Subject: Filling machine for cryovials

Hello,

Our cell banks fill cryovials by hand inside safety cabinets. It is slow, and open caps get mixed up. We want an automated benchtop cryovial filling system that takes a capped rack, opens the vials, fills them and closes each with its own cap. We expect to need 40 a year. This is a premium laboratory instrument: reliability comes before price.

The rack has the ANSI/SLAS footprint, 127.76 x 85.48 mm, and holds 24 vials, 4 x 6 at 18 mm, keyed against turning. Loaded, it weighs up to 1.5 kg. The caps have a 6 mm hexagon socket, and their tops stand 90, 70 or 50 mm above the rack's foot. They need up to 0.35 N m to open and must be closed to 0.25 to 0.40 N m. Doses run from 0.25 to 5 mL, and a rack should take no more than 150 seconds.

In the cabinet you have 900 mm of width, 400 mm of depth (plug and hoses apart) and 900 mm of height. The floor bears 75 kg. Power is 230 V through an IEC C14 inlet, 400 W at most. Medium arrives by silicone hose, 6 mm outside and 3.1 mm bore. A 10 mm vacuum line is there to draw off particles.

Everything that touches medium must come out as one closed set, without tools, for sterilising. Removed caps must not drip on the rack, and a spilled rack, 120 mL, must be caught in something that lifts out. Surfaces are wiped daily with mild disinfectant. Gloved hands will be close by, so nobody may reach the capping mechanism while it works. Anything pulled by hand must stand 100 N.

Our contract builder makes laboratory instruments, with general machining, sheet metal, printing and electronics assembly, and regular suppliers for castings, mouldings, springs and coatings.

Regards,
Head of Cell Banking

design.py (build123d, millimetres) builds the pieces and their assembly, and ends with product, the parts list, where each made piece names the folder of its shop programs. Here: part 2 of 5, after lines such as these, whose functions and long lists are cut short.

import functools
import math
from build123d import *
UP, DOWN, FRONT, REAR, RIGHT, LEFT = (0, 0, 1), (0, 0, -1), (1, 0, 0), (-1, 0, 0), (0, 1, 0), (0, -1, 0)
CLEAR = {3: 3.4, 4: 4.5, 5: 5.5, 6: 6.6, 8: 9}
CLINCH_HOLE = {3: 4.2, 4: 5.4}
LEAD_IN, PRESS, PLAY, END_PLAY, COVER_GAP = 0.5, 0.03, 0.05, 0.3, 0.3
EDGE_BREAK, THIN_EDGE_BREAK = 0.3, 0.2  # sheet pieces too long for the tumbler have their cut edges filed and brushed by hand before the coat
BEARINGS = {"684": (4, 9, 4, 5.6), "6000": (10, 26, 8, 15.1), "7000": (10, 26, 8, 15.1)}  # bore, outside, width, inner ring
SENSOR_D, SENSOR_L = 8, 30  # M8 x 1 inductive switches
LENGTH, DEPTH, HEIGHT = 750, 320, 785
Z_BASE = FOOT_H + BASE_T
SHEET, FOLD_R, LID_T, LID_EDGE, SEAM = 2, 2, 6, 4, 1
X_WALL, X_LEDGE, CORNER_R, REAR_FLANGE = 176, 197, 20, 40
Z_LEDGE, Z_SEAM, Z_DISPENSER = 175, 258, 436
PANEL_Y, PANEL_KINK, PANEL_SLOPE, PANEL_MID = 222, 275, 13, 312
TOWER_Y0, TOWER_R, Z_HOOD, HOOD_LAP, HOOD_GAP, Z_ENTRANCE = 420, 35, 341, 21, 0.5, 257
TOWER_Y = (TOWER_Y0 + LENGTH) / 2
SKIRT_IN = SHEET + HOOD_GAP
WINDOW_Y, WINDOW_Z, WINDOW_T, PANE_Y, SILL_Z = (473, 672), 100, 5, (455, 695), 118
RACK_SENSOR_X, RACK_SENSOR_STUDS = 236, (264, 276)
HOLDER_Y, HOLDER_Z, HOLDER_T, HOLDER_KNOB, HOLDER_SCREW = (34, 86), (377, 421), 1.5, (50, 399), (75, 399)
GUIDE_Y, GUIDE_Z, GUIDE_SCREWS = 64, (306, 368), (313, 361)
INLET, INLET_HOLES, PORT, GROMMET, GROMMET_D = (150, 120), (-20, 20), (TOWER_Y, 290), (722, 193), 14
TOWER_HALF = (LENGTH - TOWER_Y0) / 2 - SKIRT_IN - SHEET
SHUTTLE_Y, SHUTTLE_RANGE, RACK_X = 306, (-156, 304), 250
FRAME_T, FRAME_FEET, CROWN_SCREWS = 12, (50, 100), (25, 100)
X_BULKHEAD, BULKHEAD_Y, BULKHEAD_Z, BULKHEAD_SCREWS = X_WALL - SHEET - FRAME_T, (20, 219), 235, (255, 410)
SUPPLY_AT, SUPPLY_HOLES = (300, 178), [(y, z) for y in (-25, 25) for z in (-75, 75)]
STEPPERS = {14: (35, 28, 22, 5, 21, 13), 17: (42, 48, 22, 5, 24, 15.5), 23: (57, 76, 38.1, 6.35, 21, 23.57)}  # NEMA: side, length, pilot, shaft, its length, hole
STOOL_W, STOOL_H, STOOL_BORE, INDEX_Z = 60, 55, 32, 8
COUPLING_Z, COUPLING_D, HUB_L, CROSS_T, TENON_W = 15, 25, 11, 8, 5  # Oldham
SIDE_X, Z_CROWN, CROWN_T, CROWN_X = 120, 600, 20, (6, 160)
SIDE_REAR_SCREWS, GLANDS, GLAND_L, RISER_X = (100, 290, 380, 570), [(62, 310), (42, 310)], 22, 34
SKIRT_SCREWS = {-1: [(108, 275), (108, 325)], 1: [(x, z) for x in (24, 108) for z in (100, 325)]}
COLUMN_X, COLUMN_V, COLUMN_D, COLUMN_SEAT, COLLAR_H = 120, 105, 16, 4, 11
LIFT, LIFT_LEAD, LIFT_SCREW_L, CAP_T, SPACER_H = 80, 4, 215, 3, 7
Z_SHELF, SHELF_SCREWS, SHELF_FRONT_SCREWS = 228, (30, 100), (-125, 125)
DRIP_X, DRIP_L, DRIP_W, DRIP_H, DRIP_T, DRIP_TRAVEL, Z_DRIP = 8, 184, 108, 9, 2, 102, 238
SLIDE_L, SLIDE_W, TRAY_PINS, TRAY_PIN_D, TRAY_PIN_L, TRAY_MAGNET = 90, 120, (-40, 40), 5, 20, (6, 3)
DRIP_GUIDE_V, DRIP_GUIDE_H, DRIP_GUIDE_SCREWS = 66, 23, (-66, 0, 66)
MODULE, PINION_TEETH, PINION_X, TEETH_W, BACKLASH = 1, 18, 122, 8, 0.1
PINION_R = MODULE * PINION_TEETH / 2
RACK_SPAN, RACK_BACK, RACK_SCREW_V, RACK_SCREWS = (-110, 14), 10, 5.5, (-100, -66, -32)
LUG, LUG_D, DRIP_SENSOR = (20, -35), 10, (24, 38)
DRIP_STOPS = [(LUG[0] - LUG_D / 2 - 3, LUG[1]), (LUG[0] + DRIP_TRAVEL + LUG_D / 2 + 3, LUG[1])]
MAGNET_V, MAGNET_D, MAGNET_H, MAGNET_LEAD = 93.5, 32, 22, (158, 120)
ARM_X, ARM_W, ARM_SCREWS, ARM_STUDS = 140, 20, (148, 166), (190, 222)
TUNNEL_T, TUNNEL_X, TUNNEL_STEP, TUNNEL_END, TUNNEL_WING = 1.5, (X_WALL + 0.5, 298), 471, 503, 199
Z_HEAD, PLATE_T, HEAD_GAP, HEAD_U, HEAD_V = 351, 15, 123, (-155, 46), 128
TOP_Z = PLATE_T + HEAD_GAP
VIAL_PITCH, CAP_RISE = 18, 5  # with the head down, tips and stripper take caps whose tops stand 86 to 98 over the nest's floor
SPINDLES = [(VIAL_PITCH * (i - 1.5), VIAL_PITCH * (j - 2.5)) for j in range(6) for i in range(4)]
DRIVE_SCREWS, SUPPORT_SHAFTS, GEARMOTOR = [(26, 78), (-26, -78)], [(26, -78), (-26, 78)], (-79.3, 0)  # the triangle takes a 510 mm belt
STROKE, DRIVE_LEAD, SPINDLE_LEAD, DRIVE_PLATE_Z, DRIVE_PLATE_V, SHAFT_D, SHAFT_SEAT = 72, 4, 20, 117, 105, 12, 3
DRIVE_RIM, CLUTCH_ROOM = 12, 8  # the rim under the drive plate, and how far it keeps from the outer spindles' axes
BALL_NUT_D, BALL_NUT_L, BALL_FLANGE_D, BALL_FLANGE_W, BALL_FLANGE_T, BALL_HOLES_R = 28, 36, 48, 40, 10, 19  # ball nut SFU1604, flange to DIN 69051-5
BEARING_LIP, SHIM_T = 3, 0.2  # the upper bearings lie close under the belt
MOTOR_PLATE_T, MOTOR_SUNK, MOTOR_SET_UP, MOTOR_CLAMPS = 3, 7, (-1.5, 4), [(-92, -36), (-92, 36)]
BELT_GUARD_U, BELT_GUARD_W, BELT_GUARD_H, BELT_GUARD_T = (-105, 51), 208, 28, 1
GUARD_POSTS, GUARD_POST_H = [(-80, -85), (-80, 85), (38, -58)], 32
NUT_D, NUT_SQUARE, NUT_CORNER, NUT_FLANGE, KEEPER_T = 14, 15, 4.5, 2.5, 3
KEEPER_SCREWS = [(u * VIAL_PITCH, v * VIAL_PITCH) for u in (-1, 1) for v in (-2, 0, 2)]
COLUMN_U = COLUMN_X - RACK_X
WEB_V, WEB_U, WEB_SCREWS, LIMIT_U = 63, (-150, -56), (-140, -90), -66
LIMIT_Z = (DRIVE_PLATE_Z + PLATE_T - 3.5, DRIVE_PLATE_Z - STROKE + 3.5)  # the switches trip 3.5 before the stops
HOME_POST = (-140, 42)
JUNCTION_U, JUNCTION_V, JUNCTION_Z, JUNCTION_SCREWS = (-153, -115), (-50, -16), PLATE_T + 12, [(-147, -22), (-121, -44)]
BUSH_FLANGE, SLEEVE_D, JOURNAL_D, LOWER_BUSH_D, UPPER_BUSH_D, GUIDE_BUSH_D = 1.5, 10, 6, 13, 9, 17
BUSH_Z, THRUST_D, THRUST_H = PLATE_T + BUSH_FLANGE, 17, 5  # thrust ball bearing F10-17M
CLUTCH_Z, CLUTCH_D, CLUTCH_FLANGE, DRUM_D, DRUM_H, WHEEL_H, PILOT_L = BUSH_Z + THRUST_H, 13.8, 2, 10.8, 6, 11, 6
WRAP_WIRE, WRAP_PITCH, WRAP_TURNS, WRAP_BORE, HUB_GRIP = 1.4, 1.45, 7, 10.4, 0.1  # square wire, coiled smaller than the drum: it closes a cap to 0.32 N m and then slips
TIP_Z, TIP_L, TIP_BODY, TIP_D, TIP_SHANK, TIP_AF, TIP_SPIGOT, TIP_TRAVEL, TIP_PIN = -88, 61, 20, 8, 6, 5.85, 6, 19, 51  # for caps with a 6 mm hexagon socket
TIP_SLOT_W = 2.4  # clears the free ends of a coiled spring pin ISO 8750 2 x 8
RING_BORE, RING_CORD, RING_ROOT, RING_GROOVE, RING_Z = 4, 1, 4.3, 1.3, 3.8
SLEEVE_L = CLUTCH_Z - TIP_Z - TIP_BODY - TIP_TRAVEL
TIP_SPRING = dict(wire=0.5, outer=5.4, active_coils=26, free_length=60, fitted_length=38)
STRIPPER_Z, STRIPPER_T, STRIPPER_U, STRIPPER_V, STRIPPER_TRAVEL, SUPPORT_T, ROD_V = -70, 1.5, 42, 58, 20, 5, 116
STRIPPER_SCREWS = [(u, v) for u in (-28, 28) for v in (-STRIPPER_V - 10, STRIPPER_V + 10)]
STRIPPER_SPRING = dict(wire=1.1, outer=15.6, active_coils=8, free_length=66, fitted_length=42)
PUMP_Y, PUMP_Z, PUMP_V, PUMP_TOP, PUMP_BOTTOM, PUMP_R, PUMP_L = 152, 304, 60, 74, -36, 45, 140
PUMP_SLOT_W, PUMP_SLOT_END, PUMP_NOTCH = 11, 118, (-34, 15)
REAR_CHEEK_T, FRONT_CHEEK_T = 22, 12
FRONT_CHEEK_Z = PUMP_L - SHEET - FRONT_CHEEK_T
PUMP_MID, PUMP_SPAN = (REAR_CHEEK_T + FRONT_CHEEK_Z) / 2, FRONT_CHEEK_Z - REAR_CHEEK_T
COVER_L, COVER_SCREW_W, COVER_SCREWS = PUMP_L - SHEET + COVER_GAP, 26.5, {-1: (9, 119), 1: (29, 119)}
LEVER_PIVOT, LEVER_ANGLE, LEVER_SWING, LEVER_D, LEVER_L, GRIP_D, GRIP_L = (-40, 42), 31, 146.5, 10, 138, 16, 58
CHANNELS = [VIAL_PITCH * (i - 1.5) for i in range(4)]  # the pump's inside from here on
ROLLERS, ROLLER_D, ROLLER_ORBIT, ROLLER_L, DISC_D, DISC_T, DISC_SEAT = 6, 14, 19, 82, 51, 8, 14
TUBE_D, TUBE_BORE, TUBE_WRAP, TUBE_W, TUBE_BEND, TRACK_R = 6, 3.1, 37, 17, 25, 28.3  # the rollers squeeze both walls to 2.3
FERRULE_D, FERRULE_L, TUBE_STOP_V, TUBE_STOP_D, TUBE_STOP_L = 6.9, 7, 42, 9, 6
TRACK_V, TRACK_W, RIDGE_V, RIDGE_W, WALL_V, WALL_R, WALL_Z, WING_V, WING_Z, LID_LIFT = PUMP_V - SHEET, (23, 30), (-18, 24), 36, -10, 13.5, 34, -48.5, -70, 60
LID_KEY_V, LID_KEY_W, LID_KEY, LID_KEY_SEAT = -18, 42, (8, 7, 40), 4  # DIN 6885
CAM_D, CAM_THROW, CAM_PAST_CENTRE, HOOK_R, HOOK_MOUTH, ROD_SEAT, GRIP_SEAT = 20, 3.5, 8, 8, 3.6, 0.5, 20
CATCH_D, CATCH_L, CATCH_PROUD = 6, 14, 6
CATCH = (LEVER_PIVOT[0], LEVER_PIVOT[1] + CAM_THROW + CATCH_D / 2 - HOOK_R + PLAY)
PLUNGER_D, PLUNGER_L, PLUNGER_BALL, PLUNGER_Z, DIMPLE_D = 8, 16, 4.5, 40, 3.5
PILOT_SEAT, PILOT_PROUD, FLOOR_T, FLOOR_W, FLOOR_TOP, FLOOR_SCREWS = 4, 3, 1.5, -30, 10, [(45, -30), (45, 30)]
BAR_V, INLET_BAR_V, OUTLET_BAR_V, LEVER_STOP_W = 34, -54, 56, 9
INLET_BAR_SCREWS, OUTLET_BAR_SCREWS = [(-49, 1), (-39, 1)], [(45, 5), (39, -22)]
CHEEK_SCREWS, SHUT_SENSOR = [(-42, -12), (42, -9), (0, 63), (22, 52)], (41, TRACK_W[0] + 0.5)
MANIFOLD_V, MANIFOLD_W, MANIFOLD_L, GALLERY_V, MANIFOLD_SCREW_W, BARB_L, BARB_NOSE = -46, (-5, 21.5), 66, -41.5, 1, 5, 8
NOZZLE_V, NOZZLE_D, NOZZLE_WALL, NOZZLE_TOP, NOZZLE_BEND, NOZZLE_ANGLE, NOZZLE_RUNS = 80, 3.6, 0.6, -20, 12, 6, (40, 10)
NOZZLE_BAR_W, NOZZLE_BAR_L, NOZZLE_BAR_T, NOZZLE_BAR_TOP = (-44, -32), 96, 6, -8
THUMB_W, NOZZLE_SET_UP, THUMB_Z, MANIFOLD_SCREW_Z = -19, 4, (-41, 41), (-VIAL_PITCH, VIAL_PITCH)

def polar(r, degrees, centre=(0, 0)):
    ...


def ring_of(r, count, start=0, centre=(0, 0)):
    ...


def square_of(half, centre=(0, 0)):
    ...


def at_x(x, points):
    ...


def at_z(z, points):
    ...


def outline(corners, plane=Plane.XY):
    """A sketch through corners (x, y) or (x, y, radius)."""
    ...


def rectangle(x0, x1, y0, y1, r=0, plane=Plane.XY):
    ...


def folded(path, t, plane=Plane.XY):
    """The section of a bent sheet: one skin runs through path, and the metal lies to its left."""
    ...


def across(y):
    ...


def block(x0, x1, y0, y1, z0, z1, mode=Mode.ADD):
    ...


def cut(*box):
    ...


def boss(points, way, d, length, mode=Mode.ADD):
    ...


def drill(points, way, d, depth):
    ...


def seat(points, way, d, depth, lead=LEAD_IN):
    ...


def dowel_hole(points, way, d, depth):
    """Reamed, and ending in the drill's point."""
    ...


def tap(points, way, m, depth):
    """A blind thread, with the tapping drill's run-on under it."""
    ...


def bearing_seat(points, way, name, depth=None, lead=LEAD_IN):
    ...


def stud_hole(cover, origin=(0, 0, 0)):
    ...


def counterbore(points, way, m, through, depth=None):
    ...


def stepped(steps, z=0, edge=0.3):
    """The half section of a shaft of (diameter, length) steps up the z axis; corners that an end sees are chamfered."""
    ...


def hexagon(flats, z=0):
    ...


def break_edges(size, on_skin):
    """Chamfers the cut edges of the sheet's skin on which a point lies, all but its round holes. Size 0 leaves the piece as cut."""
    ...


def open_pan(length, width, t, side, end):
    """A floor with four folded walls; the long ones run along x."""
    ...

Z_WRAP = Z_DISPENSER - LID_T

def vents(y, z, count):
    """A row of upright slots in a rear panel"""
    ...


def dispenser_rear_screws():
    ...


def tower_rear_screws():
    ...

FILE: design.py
def make_dispenser_back(edge=EDGE_BREAK):
    with BuildPart() as p:
        extrude(rectangle(4, TOWER_Y0, Z_BASE, Z_WRAP, 2, Plane.YZ), SHEET, dir=FRONT)
        extrude(rectangle(INLET[0] - 14.25, INLET[0] + 14.25, INLET[1] - 23.75, INLET[1] + 23.75, 1, Plane.YZ), SHEET, dir=FRONT, mode=Mode.SUBTRACT)
        drill([(0, INLET[0] + y, INLET[1]) for y in INLET_HOLES], FRONT, CLINCH_HOLE[3], SHEET)
        stud_hole("Dispenser back")
        drill(at_x(0, dispenser_rear_screws()), FRONT, CLEAR[4], SHEET)
        for z in (120, 380):
            vents(SUPPLY_AT[0], z, 12)
        break_edges(edge, (0, PANEL_Y, Z_SEAM))
    return p.part


def make_tower_back(edge=EDGE_BREAK):
    with BuildPart() as p:
        extrude(rectangle(TOWER_Y0 + SEAM, LENGTH - SKIRT_IN, Z_BASE, HEIGHT - LID_T, 2, Plane.YZ), SHEET, dir=FRONT)
        drill(at_x(0, tower_rear_screws()), FRONT, CLEAR[4], SHEET)
        drill(at_x(0, [PORT]), FRONT, 16.4, SHEET)
        stud_hole("Tower back")
        vents(TOWER_Y, 720, 12)
        break_edges(edge, (0, TOWER_Y, Z_HOOD))
    return p.part


def make_extraction_port():
    """M16 x 1.5 bulkhead bush for a 10 mm vacuum line"""
    with BuildPart() as p:
        revolve(stepped([(24, 3), (13.8, 2), (16, 12)], -3, 1))
        drill([(0, 0, -3)], UP, 10, 17)
    return p.part


def make_holder_plate():
    with BuildPart() as p:
        extrude(rectangle(*HOLDER_Y, *HOLDER_Z, 3, Plane.YZ), HOLDER_T, dir=FRONT)
        drill(at_x(0, [HOLDER_KNOB]), FRONT, CLEAR[5], HOLDER_T)
        drill(at_x(0, [HOLDER_SCREW]), FRONT, CLEAR[3], HOLDER_T)
    return p.part


def make_holder_knob():
    """The supply tube hangs in its groove."""
    with BuildPart() as p:
        revolve(stepped([(5, 10), (3.8, 2), (20, 2.5), (12, TUBE_D), (20, 2.5)], -12, 0.5))
    return p.part


def make_tube_guide():
    z0, z1 = GUIDE_Z
    with BuildPart() as p:
        extrude(rectangle(-5, 5, z0, z1, 3, Plane.YZ), 10, dir=FRONT)
        cut(4, 10, -5, 5, (z0 + z1 - TUBE_D) / 2 + 0.25, (z0 + z1 + TUBE_D) / 2 - 0.25)
        counterbore([(10, 0, z) for z in GUIDE_SCREWS], REAR, 3, 10)
    return p.part


# Tower frame, lift and drip tray

def tower_side(s):
    top, half, step = Z_CROWN - Z_BASE, FRAME_T / 2, Z_HOOD - 2 - Z_BASE
    with BuildPart() as p:
        extrude(outline([(SHEET, 0), (SIDE_X, 0), (SIDE_X, top), (2 * SHEET, top), (2 * SHEET, step, 12), (SHEET, step - 6)], across(-half)), FRAME_T, dir=RIGHT)
        for z0, z1 in ((130, 204), (240, 296)) * (s < 0):
            extrude(rectangle(18, 86, z0 - Z_BASE, z1 - Z_BASE, 10, across(-half)), FRAME_T, dir=RIGHT, mode=Mode.SUBTRACT)
        tap([(x, 0, 0) for x in FRAME_FEET], UP, 5, 12)
        tap([(x, 0, top) for x in CROWN_SCREWS], DOWN, 5, 12)
        tap([(SHEET * (1 + (z > Z_HOOD)), 0, z - Z_BASE) for z in SIDE_REAR_SCREWS], FRONT, 4, 11.2)
        counterbore([(x, s * half, Z_SHELF - half - Z_BASE) for x in SHELF_SCREWS], (0, -s, 0), 5, FRAME_T)
        drill([(x, -half, z - Z_BASE) for x, z in SKIRT_SCREWS[s]], RIGHT, 4, FRAME_T)
        if s < 0:
            drill([(x, -half, z - Z_BASE) for x, z in GLANDS], RIGHT, 12, FRAME_T)  # M12 x 1.5
    return p.part


def make_left_side():
    return tower_side(-1)


def make_right_side():
    return tower_side(1)


def drip_guide_screws():
    return [(DRIP_X + DRIP_L / 2 + x, s * DRIP_GUIDE_V) for s in (-1, 1) for x in DRIP_GUIDE_SCREWS]


def arm_screws():
    return [(x, s * MAGNET_V) for s in (-1, 1) for x in ARM_SCREWS]


def make_shelf():
    half, front = TOWER_HALF - FRAME_T, X_WALL - SHEET
    with BuildPart() as p:
        extrude(rectangle(6, front, -half, half, 2), FRAME_T, dir=UP)
        drill([(COLUMN_X, s * COLUMN_V, 0) for s in (-1, 1)], UP, COLUMN_D + 1, FRAME_T)
        drill([(45, s * COLUMN_V, 0) for s in (-1, 1)], UP, 36, FRAME_T)
        seat([(PINION_X, 0, 0)], UP, STEPPERS[14][2], FRAME_T)  # NEMA 14
        counterbore(at_z(FRAME_T, square_of(STEPPERS[14][5], (PINION_X, 0))), DOWN, 3, FRAME_T)
        drill(at_z(0, drip_guide_screws()), UP, 4, FRAME_T)
        drill(at_z(0, arm_screws()), UP, 5, FRAME_T)
        drill([(MAGNET_LEAD[0], s * MAGNET_LEAD[1], 0) for s in (-1, 1)], UP, 9, FRAME_T)
        drill(at_z(0, [DRIP_SENSOR]), UP, SENSOR_D, FRAME_T)
        seat(at_z(FRAME_T, DRIP_STOPS), DOWN, 6, 8)
        tap([(front, v, FRAME_T / 2) for v in SHELF_FRONT_SCREWS], REAR, 3, 8)
        for s in (-1, 1):
            tap([(x, s * half, FRAME_T / 2) for x in SHELF_SCREWS], (0, -s, 0), 5, 11)
    return p.part


def crown_screws():
    return [(x, s * (TOWER_HALF - FRAME_T / 2)) for s in (-1, 1) for x in CROWN_SCREWS]


CAP_SCREWS = ring_of(19, 3)


def make_bearing_cap():
    """Holds the lift screw's bearings up in the crown."""
    with BuildPart() as p:
        boss([(0, 0, 0)], UP, 52, CAP_T)
        drill([(0, 0, 0)], UP, 22, CAP_T)
        drill(at_z(0, CAP_SCREWS), UP, CLEAR[4], CAP_T)
    return p.part


def make_crown():
    """The tower's top plate: the lift screw hangs in it."""
    columns = [(COLUMN_X, s * COLUMN_V) for s in (-1, 1)]
    with BuildPart() as p:
        extrude(rectangle(*CROWN_X, -TOWER_HALF, TOWER_HALF, 4), CROWN_T, dir=UP)
        counterbore(at_z(CROWN_T, crown_screws()), DOWN, 5, CROWN_T)
        counterbore(at_z(CROWN_T, columns), DOWN, 8, CROWN_T)
        seat(at_z(0, columns), UP, COLUMN_D, COLUMN_SEAT)
        drill([(COLUMN_X, 0, 0)], UP, 21, CROWN_T)
        bearing_seat([(COLUMN_X, 0, 0)], UP, "6000", 2 * BEARINGS["6000"][2])
        tap(at_z(0, moved(CAP_SCREWS, (COLUMN_X, 0))), UP, 4, 11)
        tap(at_z(CROWN_T, square_of(STEPPERS[23][5], (COLUMN_X, 0))), DOWN, 5, 12)
        drill([(RACK_X + HOME_POST[0], HOME_POST[1], 0)], UP, SENSOR_D, CROWN_T)
        drill([(RISER_X, -COLUMN_V, 0)], UP, 36, CROWN_T)
    return p.part


COLUMN_L = Z_CROWN - Z_BASE + 2 * COLUMN_SEAT


def make_column():
    with BuildPart() as p:
        revolve(stepped([(COLUMN_D, COLUMN_L)], 0, 0.8))
        tap([(0, 0, 0)], UP, 8, 15)
        tap([(0, 0, COLUMN_L)], DOWN, 8, 15)
    return p.part


def make_bearing_spacer():
    with BuildPart() as p:
        revolve(stepped([(14.5, SPACER_H)]))
        drill([(0, 0, 0)], UP, 10.1, SPACER_H)
    return p.part


Z_MAGNET = Z_HEAD - LIFT - SUPPORT_T - MAGNET_H


def make_magnet_arm():
    """Carries a magnet out over the rack's way, into the plane of the stripper's two rods."""
    high = Z_MAGNET - Z_SHELF
    with BuildPart() as p:
        extrude(rectangle(ARM_X, RACK_X + ARM_W / 2, -ARM_W / 2, ARM_W / 2, 4), high, dir=UP)
        counterbore([(x, 0, high) for x in ARM_SCREWS], DOWN, 5, high)
        counterbore([(RACK_X, 0, 0)], UP, 4, high, 6)
        drill([(x, 0, 0) for x in ARM_STUDS], UP, CLEAR[4], high)
    return p.part


Z_TUNNEL = Z_SHELF - TUNNEL_T


def make_entrance_tunnel():
    """Hangs under the left magnet arm, and keeps a hand in the entrance away from magnet, stripper and head"""
    t, (rear, front) = TUNNEL_T, TUNNEL_X
    x0, y0, y1, corner = rear + 2 * t, TOWER_Y - TOWER_HALF + 0.5, TUNNEL_STEP - 4, TOWER_R - SKIRT_IN - SHEET - 0.5
    x1, roof = DEPTH - SKIRT_IN - SHEET - 0.5, Plane.XY.offset(Z_ENTRANCE)
    with BuildPart() as p:
        extrude(outline([(x0, y0), (x1, y0, corner), (x1, y1), (x0, y1)], roof), t, dir=UP)
        cut(front, x1, PANE_Y[0] - 2 * SHEET - 1, y1, Z_ENTRANCE, Z_ENTRANCE + t)
        cut(RACK_SENSOR_X - 11, RACK_SENSOR_X + 11, y0, y0 + 11, Z_ENTRANCE, Z_ENTRANCE + t)
        extrude(folded([(y1, Z_ENTRANCE), (TUNNEL_STEP, Z_ENTRANCE, t), (TUNNEL_STEP, Z_TUNNEL, 2 * t), (TUNNEL_END, Z_TUNNEL)], t, Plane.YZ.offset(x0)), front - x0, dir=FRONT)
        extrude(folded([(rear + t, Z_SHELF), (rear + t, Z_ENTRANCE, t), (x0 + 1, Z_ENTRANCE)], t, across(y0)), y1 - y0, dir=RIGHT)
        extrude(folded([(TUNNEL_END - 1, Z_TUNNEL), (TUNNEL_END + t, Z_TUNNEL, t), (TUNNEL_END + t, Z_LEDGE + 3)], t, Plane.YZ.offset(x0)), TUNNEL_WING - x0, dir=FRONT)
        drill([(x, TOWER_Y - MAGNET_V, Z_TUNNEL) for x in ARM_STUDS], UP, 4, t)
    return p.part


def rack_screws():
    return [(PINION_X + x, PINION_R + RACK_SCREW_V) for x in RACK_SCREWS]


X_PLUG = DRIP_X + SLIDE_L


def make_tray_slide():
    """Runs in the guides, and carries the drip tray on two pins at its front."""
    with BuildPart() as p:
        extrude(rectangle(DRIP_X, X_PLUG, -SLIDE_W / 2, SLIDE_W / 2, 3), DRIP_H, dir=UP)
        drill(at_z(0, [*rack_screws(), LUG]), UP, CLEAR[3], DRIP_H)
        dowel_hole([(X_PLUG, v, DRIP_H / 2) for v in TRAY_PINS], REAR, TRAY_PIN_D, TRAY_PIN_L / 2 + 1)
        drill([(X_PLUG, 0, DRIP_H / 2)], REAR, TRAY_MAGNET[0] + 0.1, TRAY_MAGNET[1])
    return p.part


def make_drip_tray():
    """A magnet keeps it on the slide. Run out under the raised head, it pulls off its pins and is taken out through the entrance."""
    length, half, back = DRIP_L - SLIDE_L, DRIP_W / 2, TRAY_PIN_L / 2 + 4
    with BuildPart() as p:
        extrude(rectangle(0, length, -half, half, 4), DRIP_H, dir=UP)
        extrude(rectangle(back, length - DRIP_T, DRIP_T - half, half - DRIP_T, 6, Plane.XY.offset(DRIP_T)), DRIP_H - DRIP_T, dir=UP, mode=Mode.SUBTRACT)
        dowel_hole([(0, v, DRIP_H / 2) for v in TRAY_PINS], FRONT, TRAY_PIN_D + 0.1, TRAY_PIN_L / 2 + 1)
        drill([(0, 0, DRIP_H / 2)], FRONT, TRAY_MAGNET[0] - 0.1, TRAY_MAGNET[1])
    return p.part


def make_drip_guide():
    """Stands on the slide's +y side; turned round, on the other."""
    edge, floor = SLIDE_W / 2 - DRIP_GUIDE_V, Z_DRIP - Z_SHELF
    with BuildPart() as p:
        block(-DRIP_L / 2, DRIP_L / 2, edge - 5, 7, 0, DRIP_GUIDE_H)
        cut(-DRIP_L / 2, DRIP_L / 2, edge - 5, edge + 0.3, floor, floor + DRIP_H + 0.3)
        counterbore([(x, 0, DRIP_GUIDE_H) for x in DRIP_GUIDE_SCREWS], DOWN, 4, DRIP_GUIDE_H, 5)
    return p.part


def make_stop_lug():
    with BuildPart() as p:
        revolve(stepped([(LUG_D, TEETH_W)], -TEETH_W))
        drill([(0, 0, 0)], DOWN, 3, TEETH_W)
    return p.part


def make_rack():
    """Its pitch line is the x axis, and a gap stands at x = 0."""
    pitch, slope = math.pi * MODULE, math.tan(math.radians(20))
    half = lambda y: pitch / 4 + BACKLASH / 2 - y * slope
    with BuildPart() as p:
        block(*RACK_SPAN, -MODULE, RACK_BACK, -TEETH_W, 0)
        gaps = [k * pitch for k in range(math.ceil((RACK_SPAN[0] + 1.5) / pitch), math.floor((RACK_SPAN[1] - 1.3) / pitch) + 1)]
        flanks = [(-1, -MODULE), (1, -MODULE), (1, 1.25 * MODULE), (-1, 1.25 * MODULE)]
        extrude([outline([(x + s * half(y), y) for s, y in flanks]) for x in gaps], TEETH_W, dir=DOWN, mode=Mode.SUBTRACT)
        drill([(x, RACK_SCREW_V, 0) for x in RACK_SCREWS], DOWN, 3, TEETH_W)
    return p.part


PINION_HUB = 9


def make_pinion():
    """A tooth stands on the x axis; the set screw lies on it too."""
    base, root, tip = PINION_R * math.cos(math.radians(20)), PINION_R - 1.25 * MODULE, PINION_R + MODULE
    involute = lambda r: math.degrees(math.tan(a := math.acos(min(base / r, 1))) - a)
    half = lambda r: 90 / PINION_TEETH - math.degrees(BACKLASH / 2 / PINION_R) + involute(PINION_R) - involute(r)
    radii = [root, base, PINION_R, (PINION_R + tip) / 2, tip]
    teeth = [polar(r, 360 * k / PINION_TEETH + s * half(r)) for k in range(PINION_TEETH) for s in (-1, 1) for r in radii[::-s]]
    with BuildPart() as p:
        extrude(outline(teeth), TEETH_W, dir=UP)
        boss([(0, 0, 0)], DOWN, 14, PINION_HUB)
        drill([(0, 0, -PINION_HUB)], UP, STEPPERS[14][3], PINION_HUB + TEETH_W)
        drill([(7, 0, -PINION_HUB / 2)], REAR, 3, 7)
    return p.part


# Capping head

COLUMNS = [(COLUMN_U, s * COLUMN_V) for s in (-1, 1)]
RODS = [(0, s * ROD_V) for s in (-1, 1)]
BUSHING_SCREWS = [p for c in COLUMNS for p in ring_of(19, 4, 45, c)]  # LMK16
WEB_HOLES = [(u, s * WEB_V) for s in (-1, 1) for u in WEB_SCREWS]
LIFT_NUT_SCREWS, GEARMOTOR_SCREWS = ring_of(18.5, 4, 45), ring_of(21, 4, 45)
DRIVE_NUT_SCREWS = [polar(BALL_HOLES_R, end + turn) for end in (90, 270) for turn in (-45, 0, 45)]


def moved(points, centre):
    return [(centre[0] + u, centre[1] + v) for u, v in points]


def bearing_plate(inner, inward, bearing_depth=None):
    """What both of the head's plates have; inner is the height of the face that looks at the drive plate."""
    outer, outward = PLATE_T - inner, tuple(-a for a in inward)
    extrude(rectangle(*HEAD_U, -HEAD_V, HEAD_V, 12), PLATE_T, dir=UP)
    seat(at_z(PLATE_T, COLUMNS), DOWN, 28, PLATE_T)
    drill(at_z(0, BUSHING_SCREWS), UP, 4, PLATE_T)
    drill(at_z(0, DRIVE_SCREWS), UP, 21, PLATE_T)
    bearing_seat(at_z(inner, DRIVE_SCREWS), outward, "7000", bearing_depth)
    seat(at_z(inner, SUPPORT_SHAFTS), outward, SHAFT_D, SHAFT_SEAT)
    counterbore(at_z(outer, SUPPORT_SHAFTS), inward, 6, PLATE_T)
    counterbore(at_z(outer, WEB_HOLES), inward, 5, PLATE_T)


def make_lower_plate():
    with BuildPart() as p:
        bearing_plate(PLATE_T, UP)
        seat(at_z(PLATE_T, SPINDLES + RODS), DOWN, LOWER_BUSH_D, PLATE_T)
        drill(at_z(0, [GEARMOTOR]), UP, 48, PLATE_T)
        drill(at_z(0, JUNCTION_SCREWS), UP, 4, PLATE_T)
    return p.part


def make_upper_plate():
    """The motor plate is sunk into it, so that the pulleys run close over its face."""
    u0, u1 = GEARMOTOR[0] + MOTOR_SET_UP[0] - 27, GEARMOTOR[0] + MOTOR_SET_UP[1] + 27
    with BuildPart() as p:
        bearing_plate(0, DOWN, PLATE_T - BEARING_LIP)
        seat(at_z(0, SPINDLES), UP, UPPER_BUSH_D, PLATE_T)
        extrude(rectangle(u0, u1, -27, 27, 27), PLATE_T, dir=UP, mode=Mode.SUBTRACT)
        extrude(rectangle(u0 - 1, u1 + 1, -45, 45, 7, Plane.XY.offset(PLATE_T)), MOTOR_SUNK, dir=DOWN, mode=Mode.SUBTRACT)
        drill(at_z(0, MOTOR_CLAMPS), UP, 5, PLATE_T)
        seat([(COLUMN_U, 0, PLATE_T)], DOWN, 28, PLATE_T)
        drill(at_z(0, moved(LIFT_NUT_SCREWS, (COLUMN_U, 0)) + GUARD_POSTS), UP, 4, PLATE_T)
        drill(at_z(0, [HOME_POST]), UP, 6, PLATE_T)
    return p.part


def make_motor_plate():
    """The gearmotor hangs from it. It is set along its slots to tension the belt, and lifts out with the motor."""
    r = CLEAR[5] / 2
    with BuildPart() as p:
        extrude(rectangle(GEARMOTOR[0] - 24, GEARMOTOR[0] + 24, -44, 44, 6), MOTOR_PLATE_T, dir=UP)
        drill(at_z(0, [GEARMOTOR]), UP, 32.2, MOTOR_PLATE_T)
        drill(at_z(0, moved(GEARMOTOR_SCREWS, GEARMOTOR)), UP, CLEAR[4], MOTOR_PLATE_T)
        for u, v in MOTOR_CLAMPS:
            extrude(rectangle(u - MOTOR_SET_UP[1] - r, u - MOTOR_SET_UP[0] + r, v - r, v + r, r), MOTOR_PLATE_T, dir=UP, mode=Mode.SUBTRACT)
    return p.part


def make_belt_guard():
    """It lies upside down over the head's belt and pulleys."""
    with BuildPart() as p:
        open_pan(BELT_GUARD_U[1] - BELT_GUARD_U[0], BELT_GUARD_W, BELT_GUARD_T, BELT_GUARD_H, BELT_GUARD_H)
        drill([(u - BELT_GUARD_U[0], -v, 0) for u, v in GUARD_POSTS], UP, CLEAR[4], BELT_GUARD_T)
    return p.part


def nut_square(centre=(0, 0), play=0, z=0):
    (u, v), half = centre, NUT_SQUARE / 2 + play
    return rectangle(u - half, u + half, v - half, v + half, NUT_CORNER, Plane.XY.offset(z))


def make_drive_plate():
    """Each spindle drops through it complete, with clutch and tip; a square pocket keeps its nut from turning.
    The rim under it stiffens it and houses the ball nuts, and passes round the clutches at the end of the stroke."""
    u, v, tab, edge = HEAD_U[1], DRIVE_PLATE_V, LIMIT_U - 8, WEB_V - FRAME_T / 2 - 2
    room_u, room_v = (a + CLUTCH_ROOM for a in SPINDLES[-1])
    with BuildPart() as p:
        extrude(outline([(u, -v, 10), (u, v, 10), (-u, v, 10), (-u, edge, 7), (tab, edge, 3), (tab, edge - 17, 3), (-u, edge - 17, 7), (-u, -v, 10)]), PLATE_T, dir=UP)
        extrude(rectangle(-u, u, -v, v, 10) - rectangle(-room_u, room_u, -room_v, room_v, CLUTCH_ROOM), DRIVE_RIM, dir=DOWN)
        drill(at_z(0, SPINDLES), UP, NUT_D, PLATE_T)
        extrude([nut_square(at, 0.1, PLATE_T) for at in SPINDLES], NUT_FLANGE, dir=DOWN, mode=Mode.SUBTRACT)
        seat(at_z(PLATE_T, SUPPORT_SHAFTS), DOWN, GUIDE_BUSH_D, PLATE_T + DRIVE_RIM)
        seat(at_z(-DRIVE_RIM, DRIVE_SCREWS), UP, BALL_NUT_D, PLATE_T + DRIVE_RIM)
        tap(at_z(-DRIVE_RIM, drive_nut_screws()), UP, 5, 12)
        drill(at_z(0, KEEPER_SCREWS), UP, 4, PLATE_T)
    return p.part


def make_nut_keeper():
    """Holds the spindle nuts down in their pockets, with a screw between each four."""
    u, v = (a + VIAL_PITCH / 2 + 2 for a in SPINDLES[-1])
    with BuildPart() as p:
        extrude(rectangle(-u, u, -v, v, 5), KEEPER_T, dir=UP)
        drill(at_z(0, SPINDLES), UP, 11, KEEPER_T)
        drill(at_z(0, KEEPER_SCREWS), UP, CLEAR[4], KEEPER_T)
    return p.part


def drive_nut_screws():
    return [p for at in DRIVE_SCREWS for p in moved(DRIVE_NUT_SCREWS, at)]


def make_head_web():
    with BuildPart() as p:
        block(*WEB_U, -FRAME_T / 2, FRAME_T / 2, 0, HEAD_GAP)
        tap([(u, 0, 0) for u in WEB_SCREWS], UP, 5, 12)
        tap([(u, 0, HEAD_GAP) for u in WEB_SCREWS], DOWN, 5, 12)
        drill([(LIMIT_U, -FRAME_T / 2, z - PLATE_T) for z in LIMIT_Z], RIGHT, SENSOR_D, FRAME_T)
    return p.part


SHAFT_L = HEAD_GAP + 2 * SHAFT_SEAT


def make_support_shaft():
    with BuildPart() as p:
        revolve(stepped([(SHAFT_D - PLAY, SHAFT_L)], 0, 0.5))
        tap([(0, 0, 0)], UP, 6, 12.5)
        tap([(0, 0, SHAFT_L)], DOWN, 6, 12.5)
    return p.part


def flanged_bush(bore, outside, length, flange_d, flange):
    """The flange stands on z = 0."""
    with BuildPart() as p:
        revolve(stepped([(outside + PRESS, length), (flange_d, flange)], -length))
        seat([(0, 0, flange)], DOWN, bore, length + flange, 0.3)
    return p.part


def make_lower_bush():
    return flanged_bush(SLEEVE_D, LOWER_BUSH_D, PLATE_T - 1, 16, BUSH_FLANGE)


def make_upper_bush():
    """Its greased flange takes the spindle's thrust while a cap is closed."""
    return flanged_bush(JOURNAL_D, UPPER_BUSH_D, 12, 13, BUSH_FLANGE)


def make_guide_bush():
    """Its two ends are the drive plate's stops."""
    top = DRIVE_PLATE_Z + PLATE_T
    return flanged_bush(SHAFT_D, GUIDE_BUSH_D, top - STROKE - PLATE_T, 21, TOP_Z - top)

SLOT_Z = TIP_Z + TIP_PIN - CLUTCH_Z
SLOT_ENDS = (SLOT_Z - 1, SLOT_Z + TIP_TRAVEL + 1.5)
SPRING_SEAT = TIP_Z + TIP_L + TIP_SPRING["fitted_length"] - CLUTCH_Z


def make_clutch_shaft():
    """Its flange stands on the thrust bearing. Its hub is a little larger than the wheel's drum, so the wrap spring stays fast on it."""
    top = CLUTCH_FLANGE + DRUM_H
    with BuildPart() as p:
        revolve(stepped([(SLEEVE_D - PLAY, SLEEVE_L), (CLUTCH_D, CLUTCH_FLANGE), (DRUM_D + HUB_GRIP, DRUM_H)], -SLEEVE_L))
        seat([(0, 0, top)], DOWN, JOURNAL_D, PILOT_L + 1.5)
        seat([(0, 0, -SLEEVE_L)], UP, TIP_SHANK, TIP_L - TIP_BODY + 2, 0.3)
        drill([(0, 0, -SLEEVE_L)], UP, TIP_SHANK - 0.2, SPRING_SEAT + SLEEVE_L)
        extrude(rectangle(-TIP_SLOT_W / 2, TIP_SLOT_W / 2, *SLOT_ENDS, TIP_SLOT_W / 2, Plane.YZ), SLEEVE_D, dir=FRONT, both=True, mode=Mode.SUBTRACT)
    return p.part


WRAP_H = WRAP_TURNS * WRAP_PITCH + WRAP_WIRE


def make_wrap_spring():
    """Wound right-hand, and greased: it winds tight on hub and drum to open a cap, and unwinds and slips when it has closed one.
    These are its free sizes: hub and drum spread it, and that preload sets the closing torque."""
    with BuildPart() as p:
        boss([(0, 0, 0)], UP, WRAP_BORE + 2 * WRAP_WIRE, WRAP_H)
        drill([(0, 0, 0)], UP, WRAP_BORE, WRAP_H)
    return p.part


WHEEL_PIN = (DRUM_H + WHEEL_H) / 2


def make_drive_wheel(stock=0):
    """The wrap spring slips on its hardened drum. stock is left on for grinding."""
    with BuildPart() as p:
        revolve(stepped([(DRUM_D + PRESS + stock, DRUM_H), (CLUTCH_D, WHEEL_H - DRUM_H)]))
        seat([(0, 0, WHEEL_H)], DOWN, JOURNAL_D, WHEEL_H, 0.3)
        drill([(-CLUTCH_D, 0, WHEEL_PIN)], FRONT, 2, 2 * CLUTCH_D)
    return p.part


def make_tip():
    """Its hexagon spigot drops freely into the socket of the vial's cap, which then hangs on the soft ring in the groove."""
    with BuildPart() as p:
        revolve(outline([(0, 0), (TIP_AF / 2 - 0.8, 0), (TIP_D / 2, TIP_D / 2 - TIP_AF / 2 + 0.8), (TIP_D / 2, TIP_BODY), (0, TIP_BODY)], Plane.XZ))
        revolve(stepped([(TIP_SHANK - PLAY, TIP_L - TIP_BODY + 1)], TIP_BODY - 1))
        extrude(rectangle(-TIP_D, TIP_D, -TIP_D, TIP_D) - hexagon(TIP_AF), TIP_SPIGOT, dir=UP, mode=Mode.SUBTRACT)
        revolve(rectangle(RING_ROOT / 2, TIP_D, RING_Z - RING_GROOVE / 2, RING_Z + RING_GROOVE / 2, plane=Plane.XZ), mode=Mode.SUBTRACT)
        drill([(-TIP_D, 0, TIP_PIN)], FRONT, 2, 2 * TIP_D)
    return p.part


def coil(spring):
    with BuildPart() as p:
        boss([(0, 0, 0)], UP, spring["outer"], spring["fitted_length"])
        drill([(0, 0, 0)], UP, spring["outer"] - 2 * spring["wire"], spring["fitted_length"])
    return p.part


def make_tip_spring():
    return coil(TIP_SPRING)


def make_stripper_spring():
    return coil(STRIPPER_SPRING)


def make_stripper_plate():
    t, v, top = STRIPPER_T, STRIPPER_V, -SUPPORT_T - STRIPPER_T - STRIPPER_Z
    path = [(-v - 18, top), (-v, top, t), (-v, 0, 2 * t), (v, 0, 2 * t), (v, top, t), (v + 18, top)]
    with BuildPart() as p:
        extrude(folded(path, t, Plane.YZ), STRIPPER_U, dir=FRONT, both=True)
        drill(at_z(0, SPINDLES), UP, TIP_D + 1, t)
        drill(at_z(top, STRIPPER_SCREWS), UP, CLEAR[4], t)
    return p.part


def make_stripper_support():
    """Steel: the magnets hold it down, next to its rods."""
    u, v, end = STRIPPER_U + 1, STRIPPER_V + 20, ROD_V + 12
    half = [(u, v, 10), (14, end, 10), (-14, end, 10), (-u, v, 10)]
    with BuildPart() as p:
        extrude(outline(half + [(a, -b, r) for a, b, r in half[::-1]]), SUPPORT_T, dir=DOWN)
        extrude(rectangle(-35, 35, -53, 53, 6), SUPPORT_T, dir=DOWN, mode=Mode.SUBTRACT)
        drill(at_z(0, RODS), DOWN, CLEAR[5], SUPPORT_T)
        drill(at_z(0, STRIPPER_SCREWS), DOWN, 4, SUPPORT_T)
    return p.part


def make_stripper_rod():
    with BuildPart() as p:
        revolve(stepped([(SLEEVE_D - PLAY, BUSH_Z + STRIPPER_TRAVEL), (12.5, STRIPPER_SPRING["fitted_length"] - STRIPPER_TRAVEL), (17, 3)]))
        tap([(0, 0, 0)], UP, 5, 9)
    return p.part


POST_L = Z_CROWN - 5 - Z_HEAD - TOP_Z - PLATE_T


def make_home_post():
    with BuildPart() as p:
        revolve(stepped([(6, 9), (4.6, 2), (14, POST_L)], -11, 0.6))
    return p.part


# Pump

def cheek_outline():
    v, top, r = (size - SHEET - COVER_GAP for size in (PUMP_V, PUMP_TOP, PUMP_R))
    return outline([(-v, PUMP_BOTTOM + 2, 3), (v, PUMP_BOTTOM + 2, 3), (v, top, r), (-v, top, r)])


def cheek(t, inner, outward):
    """What both cheeks have; inner is the height of the face that looks at the rotor."""
    half, reach = (LID_KEY[0] - PRESS) / 2, (LID_KEY[2] - PRESS) / 2
    extrude(cheek_outline(), t, dir=UP)
    seat(at_z(inner, [CATCH]), outward, CATCH_D, CATCH_L - CATCH_PROUD)
    extrude(rectangle(LID_KEY_V - half, LID_KEY_V + half, LID_KEY_W - reach, LID_KEY_W + reach, half, Plane.XY.offset(inner)), LID_KEY_SEAT, dir=outward, mode=Mode.SUBTRACT)
    counterbore(at_z(t - inner, INLET_BAR_SCREWS + OUTLET_BAR_SCREWS), tuple(-a for a in outward), 4, t, t - 7)


ROTOR_BEARING_Z = 7


def make_rear_cheek():
    with BuildPart() as p:
        cheek(REAR_CHEEK_T, REAR_CHEEK_T, DOWN)
        extrude(rectangle(-PUMP_V - 10, WING_V + 1.5, TRACK_W[0] - 1, PUMP_TOP, 3.2), REAR_CHEEK_T, dir=UP, mode=Mode.SUBTRACT)  # room for the track's wing
        drill([(0, 0, 0)], UP, 21, REAR_CHEEK_T)
        seat([(0, 0, 0)], UP, STOOL_BORE, PILOT_SEAT)
        bearing_seat([(0, 0, REAR_CHEEK_T)], DOWN, "6000", REAR_CHEEK_T - ROTOR_BEARING_Z)
        tap(at_z(0, CHEEK_SCREWS), UP, 5, 12.5)
        drill(at_z(0, [SHUT_SENSOR]), UP, SENSOR_D, REAR_CHEEK_T)
    return p.part


def make_front_cheek():
    with BuildPart() as p:
        cheek(FRONT_CHEEK_T, 0, UP)
        bearing_seat([(0, 0, 0)], UP, "6000")
        drill([(0, 0, 0)], UP, 21, BEARINGS["6000"][2] + 1)
    return p.part


PILOT_REACH = X_WALL - X_BULKHEAD + PILOT_PROUD


def make_pilot_sleeve():
    """Brings rear cheek, bulkhead and motor stool into one line."""
    with BuildPart() as p:
        revolve(stepped([(STOOL_BORE - PLAY, PILOT_REACH + PILOT_SEAT)], -PILOT_REACH, 0.5))
        drill([(0, 0, PILOT_SEAT)], DOWN, 25, PILOT_REACH + PILOT_SEAT)
    return p.part


def bar_ends(screws):
    tap(at_z(-PUMP_SPAN / 2, screws), UP, 4, 10.5)
    tap(at_z(PUMP_SPAN / 2, screws), DOWN, 4, 10.5)


def make_inlet_bar():
    """The track sits on its two posts and the shut lever rests on its beam."""
    low, top, half = -7, TRACK_W[0], MANIFOLD_L / 2 + 3.2
    with BuildPart() as p:
        block(INLET_BAR_V, -BAR_V, low, top, -PUMP_SPAN / 2, PUMP_SPAN / 2)
        cut(INLET_BAR_V, -BAR_V, LEVER_STOP_W, top, -half, half)
        extrude(rectangle(MANIFOLD_V, 0, -half, half, 3.2, across(low)), top - low, dir=RIGHT, mode=Mode.SUBTRACT)
        drill([(INLET_BAR_V, MANIFOLD_SCREW_W, z) for z in MANIFOLD_SCREW_Z], FRONT, CLEAR[4], MANIFOLD_V - INLET_BAR_V)
        bar_ends(INLET_BAR_SCREWS)
    return p.part


COMB_FLOOR = TUBE_W - TUBE_STOP_D / 2 - 0.5


def make_outlet_bar():
    """The tubes drop into its comb, and their stops into the groove across that, which holds them against the rollers both ways."""
    top, half, gap = TRACK_W[0], 2 * VIAL_PITCH, TUBE_D / 2 + 0.1
    with BuildPart() as p:
        block(BAR_V, OUTLET_BAR_V, FLOOR_W, COMB_FLOOR, -PUMP_SPAN / 2, PUMP_SPAN / 2)
        block(BAR_V, OUTLET_BAR_V, COMB_FLOOR, top, -half, half)
        for z in CHANNELS:
            cut(BAR_V, OUTLET_BAR_V, TUBE_W - TUBE_D / 2, top, z - gap, z + gap)
        cut(TUBE_STOP_V - 0.2, TUBE_STOP_V + TUBE_STOP_L + 0.2, COMB_FLOOR, top, -half, half)
        tap([(OUTLET_BAR_V, THUMB_W, z) for z in THUMB_Z], REAR, 4, 11.5)
        tap([(v, FLOOR_W, z) for v, z in FLOOR_SCREWS], RIGHT, 4, 8.5)
        bar_ends(OUTLET_BAR_SCREWS)
    return p.part


TRACK_L = PUMP_SPAN - 2 * END_PLAY


def make_rotor_guard():
    """Closes the rotor's bay from below and from the inlet side."""
    v, w = END_PLAY - BAR_V, FLOOR_W - FLOOR_T
    with BuildPart() as p:
        extrude(folded([(v, FLOOR_TOP), (v, w, 2 * FLOOR_T), (OUTLET_BAR_V - 2, w)], FLOOR_T), TRACK_L / 2, dir=UP, both=True)
        drill([(v, w, z) for v, z in FLOOR_SCREWS], RIGHT, CLEAR[4], FLOOR_T)
    return p.part


CATCH_ROOM, KEY_ROOM = CATCH_PROUD + 0.5, (LID_KEY[0] + PLAY, LID_KEY[1] - LID_KEY_SEAT)


def make_track():
    """With cam, lever and cover it is the pump's lid. It slides down two keys and lifts right off, so that the tube set is laid in from above."""
    (low, top), end = TRACK_W, TRACK_L / 2
    wall, crown = LEVER_PIVOT[0] - WALL_R, LEVER_PIVOT[1] + WALL_R
    section = [(-TRACK_V, low), (TRACK_V, low), (TRACK_V, top), (RIDGE_V[1], top), (RIDGE_V[1], RIDGE_W), (WALL_V, RIDGE_W), (WALL_V, crown), (wall, crown, WALL_R), (wall, top), (-TRACK_V, top)]
    with BuildPart() as p:
        extrude(outline(section), end, dir=UP, both=True)
        cut(-TRACK_V, 0, RIDGE_W, crown, -WALL_Z, WALL_Z)
        extrude(rectangle(-2 * TRACK_V, RIDGE_V[0], -WALL_Z, WALL_Z, 6.2, across(top)), crown - top, dir=RIGHT, mode=Mode.SUBTRACT)
        block(-TRACK_V, WING_V, low, top, WING_Z, -end)  # takes the cover's rear screw
        drill([(0, 0, -end)], UP, 2 * TRACK_R, TRACK_L)
        extrude(rectangle(-2 * TRACK_V, LEVER_PIVOT[0], -6, 6, 4.2, across(low)), top - low, dir=RIGHT, mode=Mode.SUBTRACT)
        seat(at_z(end, [LEVER_PIVOT]), DOWN, CAM_D, TRACK_L)
        for s in (-1, 1):
            cut(CATCH[0] - CATCH_ROOM / 2, CATCH[0] + CATCH_ROOM / 2, low, CATCH[1], *sorted((s * end, s * (PUMP_SPAN / 2 - CATCH_ROOM))))
            cut(LID_KEY_V - KEY_ROOM[0] / 2, LID_KEY_V + KEY_ROOM[0] / 2, low, crown, *sorted((s * end, s * (end - KEY_ROOM[1]))))
            tap([(s * TRACK_V, COVER_SCREW_W, z - PUMP_MID) for z in COVER_SCREWS[s]], (-s, 0, 0), 3, 6.8)
        drill([(WALL_V, LEVER_PIVOT[1], PLUNGER_Z)], REAR, PLUNGER_D, WALL_V - LEVER_PIVOT[0])
    return p.part


CAM_L, HOOK_ANGLE = TRACK_L - 1, 90 + CAM_PAST_CENTRE + LEVER_ANGLE


def make_cam():
    """The lever leaves it toward -y. A hook at each end turns under a pin of the cheek and draws the lid down by 4; open, its mouth lets the pin out."""
    mouth = [polar(s * CAM_D, HOOK_ANGLE + 90, polar(along, HOOK_ANGLE)) for s, along in ((-1, HOOK_MOUTH), (1, HOOK_MOUTH), (1, CAM_D), (-1, CAM_D))]
    with BuildPart() as p:
        revolve(stepped([(CAM_D - PLAY, CAM_L)], -CAM_L / 2, 0.3))
        for s in (-1, 1):
            drill(at_z(s * CAM_L / 2, [polar(CAM_THROW, HOOK_ANGLE)]), (0, 0, -s), 2 * HOOK_R, CATCH_PROUD)
            extrude(outline(mouth, Plane.XY.offset(s * CAM_L / 2)), CATCH_PROUD, dir=(0, 0, -s), mode=Mode.SUBTRACT)
        for angle in (LEVER_ANGLE, LEVER_ANGLE + LEVER_SWING):  # the plunger's dimples, shut and open
            drill(at_z(PLUNGER_Z, [polar(CAM_D / 2, angle)]), (*polar(-1, angle), 0), DIMPLE_D, 2.5)
        drill([(0, -CAM_D / 2, 0)], RIGHT, LEVER_D, CAM_D / 2 + ROD_SEAT)
        drill([(0, -CAM_D / 2, 0)], RIGHT, 6, CAM_D)
    return p.part


ROD_L = LEVER_L - GRIP_L + GRIP_SEAT + ROD_SEAT


def make_lever_rod():
    """Its full diameter is seated in cam and grip; the threads only keep it there."""
    with BuildPart() as p:
        revolve(stepped([(6, 6), (4.6, 2), (LEVER_D, ROD_L), (4.6, 2), (6, 12)], -8, 0.5))
    return p.part


def make_lever_grip():
    with BuildPart() as p:
        revolve(outline([(0, 0), (GRIP_D / 2 - 1.5, 0), (GRIP_D / 2 - 0.5, 1), (GRIP_D / 2, GRIP_L - 12), (GRIP_D / 2, GRIP_L, 3), (0, GRIP_L)], Plane.XZ))
        drill([(0, 0, 0)], UP, LEVER_D + 0.1, GRIP_SEAT)
        tap([(0, 0, GRIP_SEAT)], UP, 6, 16)
    return p.part


ROTOR_END = X_BULKHEAD - X_WALL - COUPLING_Z - HUB_L
ROTOR_SEATS = [  # diameter, from, to: bearing, seal and disc, disc, bearing
    (10, ROTOR_END + HUB_L, ROTOR_BEARING_Z + BEARINGS["6000"][2]), (DISC_SEAT + PRESS, ROTOR_BEARING_Z + BEARINGS["6000"][2], PUMP_MID - ROLLER_L / 2),
    (DISC_SEAT + PRESS, PUMP_MID + ROLLER_L / 2, FRONT_CHEEK_Z - END_PLAY), (10, FRONT_CHEEK_Z - END_PLAY, FRONT_CHEEK_Z + BEARINGS["6000"][2]),
]


def make_rotor_shaft(stock=0):
    """stock is left on the seats for grinding."""
    seats = [(d + stock, end - start) for d, start, end in ROTOR_SEATS]
    with BuildPart() as p:
        revolve(stepped([(8, HUB_L), *seats[:2], (16, ROLLER_L), *seats[2:]], ROTOR_END))
    return p.part


def make_rotor_disc():
    """The face at z = 0 looks at the rollers."""
    with BuildPart() as p:
        revolve(stepped([(DISC_D, DISC_T)]))
        seat([(0, 0, 0)], UP, DISC_SEAT, DISC_T)
        drill(at_z(0, ring_of(ROLLER_ORBIT, ROLLERS)), UP, 7, DISC_T)
        bearing_seat(at_z(0, ring_of(ROLLER_ORBIT, ROLLERS)), UP, "684", lead=0.3)
    return p.part


def make_roller():
    bore, _, width, _ = BEARINGS["684"]
    with BuildPart() as p:
        revolve(stepped([(bore, width + 0.1), (5.2, 0.9), (ROLLER_D, ROLLER_L - 2), (5.2, 0.9), (bore, width + 0.1)], -ROLLER_L / 2 - width, 0.35))
    return p.part


def make_index_collar():
    """The switch sees its flat once a turn, so that the rollers park at set places."""
    with BuildPart() as p:
        revolve(stepped([(26, 8)], -4))
        seat([(0, 0, 4)], DOWN, 10, 8)
        cut(-13, -9, -13, 13, -4, 4)
        drill([(13, 0, 0)], REAR, 4, 13)
    return p.part


def make_manifold():
    """Manifold, tubes and nozzle bar are one closed set, which lifts out once lid and thumb screws are off. The supply tube hangs on the barb under it."""
    low, top = MANIFOLD_W
    with BuildPart() as p:
        block(MANIFOLD_V, -BAR_V, low, top, -MANIFOLD_L / 2, MANIFOLD_L / 2)
        drill([(GALLERY_V, TUBE_W, -MANIFOLD_L / 2)], UP, 3.9, MANIFOLD_L)
        for points, way, reach in (([(-BAR_V, TUBE_W, z) for z in CHANNELS], REAR, -BAR_V - GALLERY_V), ([(GALLERY_V, low, CHANNELS[0])], RIGHT, TUBE_W - low)):
            seat(points, way, 4, BARB_L, 0.3)
            drill(points, way, 2, reach)
        drill([(MANIFOLD_V, MANIFOLD_SCREW_W, z) for z in MANIFOLD_SCREW_Z], FRONT, 4, -BAR_V - MANIFOLD_V)
    return p.part


def make_barb():
    """The manifold closes into the groove of its shank, and a ferrule crimps the tube into the two of its nose."""
    bore, r = 1, 2.04
    shank = [(bore, -BARB_L), (1.8, -BARB_L), (r, -4.6), (r, -3.5), (1.8, -3.5), (1.8, -1.5), (r, -1.5), (r, 0)]
    nose = [(1.65, 0), (1.65, 2), (r, 2), (r, 3), (1.65, 3), (1.65, 5), (r, 5), (r, 5.4), (1.45, BARB_NOSE), (bore, BARB_NOSE)]
    with BuildPart() as p:
        revolve(outline(shank + nose, Plane.XZ))
    return p.part


def make_nozzle_bar():
    """Its slots set the nozzles' height; at their lowest these still clear the shuttle's guard."""
    (low, top), r = NOZZLE_BAR_W, CLEAR[4] / 2
    with BuildPart() as p:
        block(OUTLET_BAR_V, NOZZLE_V + 8, low, top, -NOZZLE_BAR_L / 2, NOZZLE_BAR_L / 2)
        block(OUTLET_BAR_V, OUTLET_BAR_V + NOZZLE_BAR_T, low, NOZZLE_BAR_TOP, -NOZZLE_BAR_L / 2, NOZZLE_BAR_L / 2)
        for z in THUMB_Z:
            extrude(rectangle(THUMB_W - NOZZLE_SET_UP - r, THUMB_W + NOZZLE_SET_UP + r, z - r, z + r, r, Plane.YZ.offset(OUTLET_BAR_V)), NOZZLE_BAR_T, dir=FRONT, mode=Mode.SUBTRACT)
        seat([(NOZZLE_V, low, z) for z in CHANNELS], RIGHT, NOZZLE_D + 0.1, top - low, 0.3)
    return p.part


def make_nozzle():
    """Its tip is angled so that the liquid runs down the vial's wall; at any speed the jet enters the mouth within 4 mm of plumb."""
    with BuildPart() as p:
        with BuildLine() as path:
            stem = Line((0, 0), (0, -NOZZLE_RUNS[0]))
            bend = JernArc(stem @ 1, stem % 1, NOZZLE_BEND, NOZZLE_ANGLE)
            Line(bend @ 1, bend @ 1 + (bend % 1) * NOZZLE_RUNS[1])
        with BuildSketch(Plane.XZ):
            Circle(NOZZLE_D / 2)
            Circle(NOZZLE_D / 2 - NOZZLE_WALL, mode=Mode.SUBTRACT)
        sweep(path=path.line)
    return p.part


def make_pump_tube():
    """From the manifold over the rollers and down to a nozzle. The rollers pinch it shut and the barbs stretch it; it is drawn round"""
    r = TRACK_R - TUBE_D / 2
    foot, drop = polar(r, 90 - TUBE_WRAP), 1 - math.cos(math.radians(TUBE_WRAP))
    back = (foot[1] - TUBE_W) / drop
    level = foot[0] + back * math.sin(math.radians(TUBE_WRAP))
    with BuildPart() as p:
        with BuildLine() as path:
            run = Line((-BAR_V, TUBE_W), (-level, TUBE_W))
            for radius, angle in ((back, TUBE_WRAP), (r, -2 * TUBE_WRAP), (back, TUBE_WRAP)):
                run = JernArc(run @ 1, run % 1, radius, angle)
            run = Line(run @ 1, (NOZZLE_V - TUBE_BEND, TUBE_W))
            run = JernArc(run @ 1, run % 1, TUBE_BEND, -90)
            Line(run @ 1, (NOZZLE_V, NOZZLE_TOP - 10))
        with BuildSketch(Plane((-BAR_V, TUBE_W, 0), z_dir=FRONT)):
            Circle(TUBE_D / 2)
            Circle(TUBE_BORE / 2, mode=Mode.SUBTRACT)
        sweep(path=path.line)
    return p.part


def make_pump_cover():
    v, length = PUMP_V, COVER_L
    centre = (PUMP_R - v, PUMP_TOP - PUMP_R)
    slot = [centre, polar(2 * PUMP_R, PUMP_SLOT_END, centre), (-2 * v, PUMP_TOP), (-2 * v, PUMP_BOTTOM), (centre[0], PUMP_BOTTOM)]
    with BuildPart() as p:
        extrude(folded([(v, PUMP_BOTTOM), (v, PUMP_TOP, PUMP_R), (-v, PUMP_TOP, PUMP_R), (-v, PUMP_BOTTOM)], SHEET, Plane.XY.offset(SEAM / 2)), length - SEAM / 2, dir=UP)
        cut(-v, 0, PUMP_BOTTOM, PUMP_NOTCH[1], 10, length)
        extrude(outline(slot, Plane.XY.offset(PUMP_MID)), PUMP_SLOT_W / 2, dir=UP, both=True, mode=Mode.SUBTRACT)
        for half, top in ((MANIFOLD_L / 2 + 2, TUBE_W + TUBE_D), (NOZZLE_BAR_L / 2 + 2, NOZZLE_BAR_TOP + NOZZLE_SET_UP + 2)):
            cut(0, v, PUMP_BOTTOM, top, PUMP_MID - half, PUMP_MID + half)
        for s in (-1, 1):
            drill([(s * v, COVER_SCREW_W, z) for z in COVER_SCREWS[s]], (-s, 0, 0), CLEAR[3], SHEET + 0.2)
    return p.part


def make_pump_end():
    v = PUMP_V
    with BuildPart() as p:
        extrude(outline([(v, PUMP_BOTTOM), (v, PUMP_TOP, PUMP_R), (-v, PUMP_TOP, PUMP_R), (-v, PUMP_NOTCH[1]), (*PUMP_NOTCH, 2), (PUMP_NOTCH[0], PUMP_BOTTOM, 2)]), SHEET, dir=UP)
    return p.part
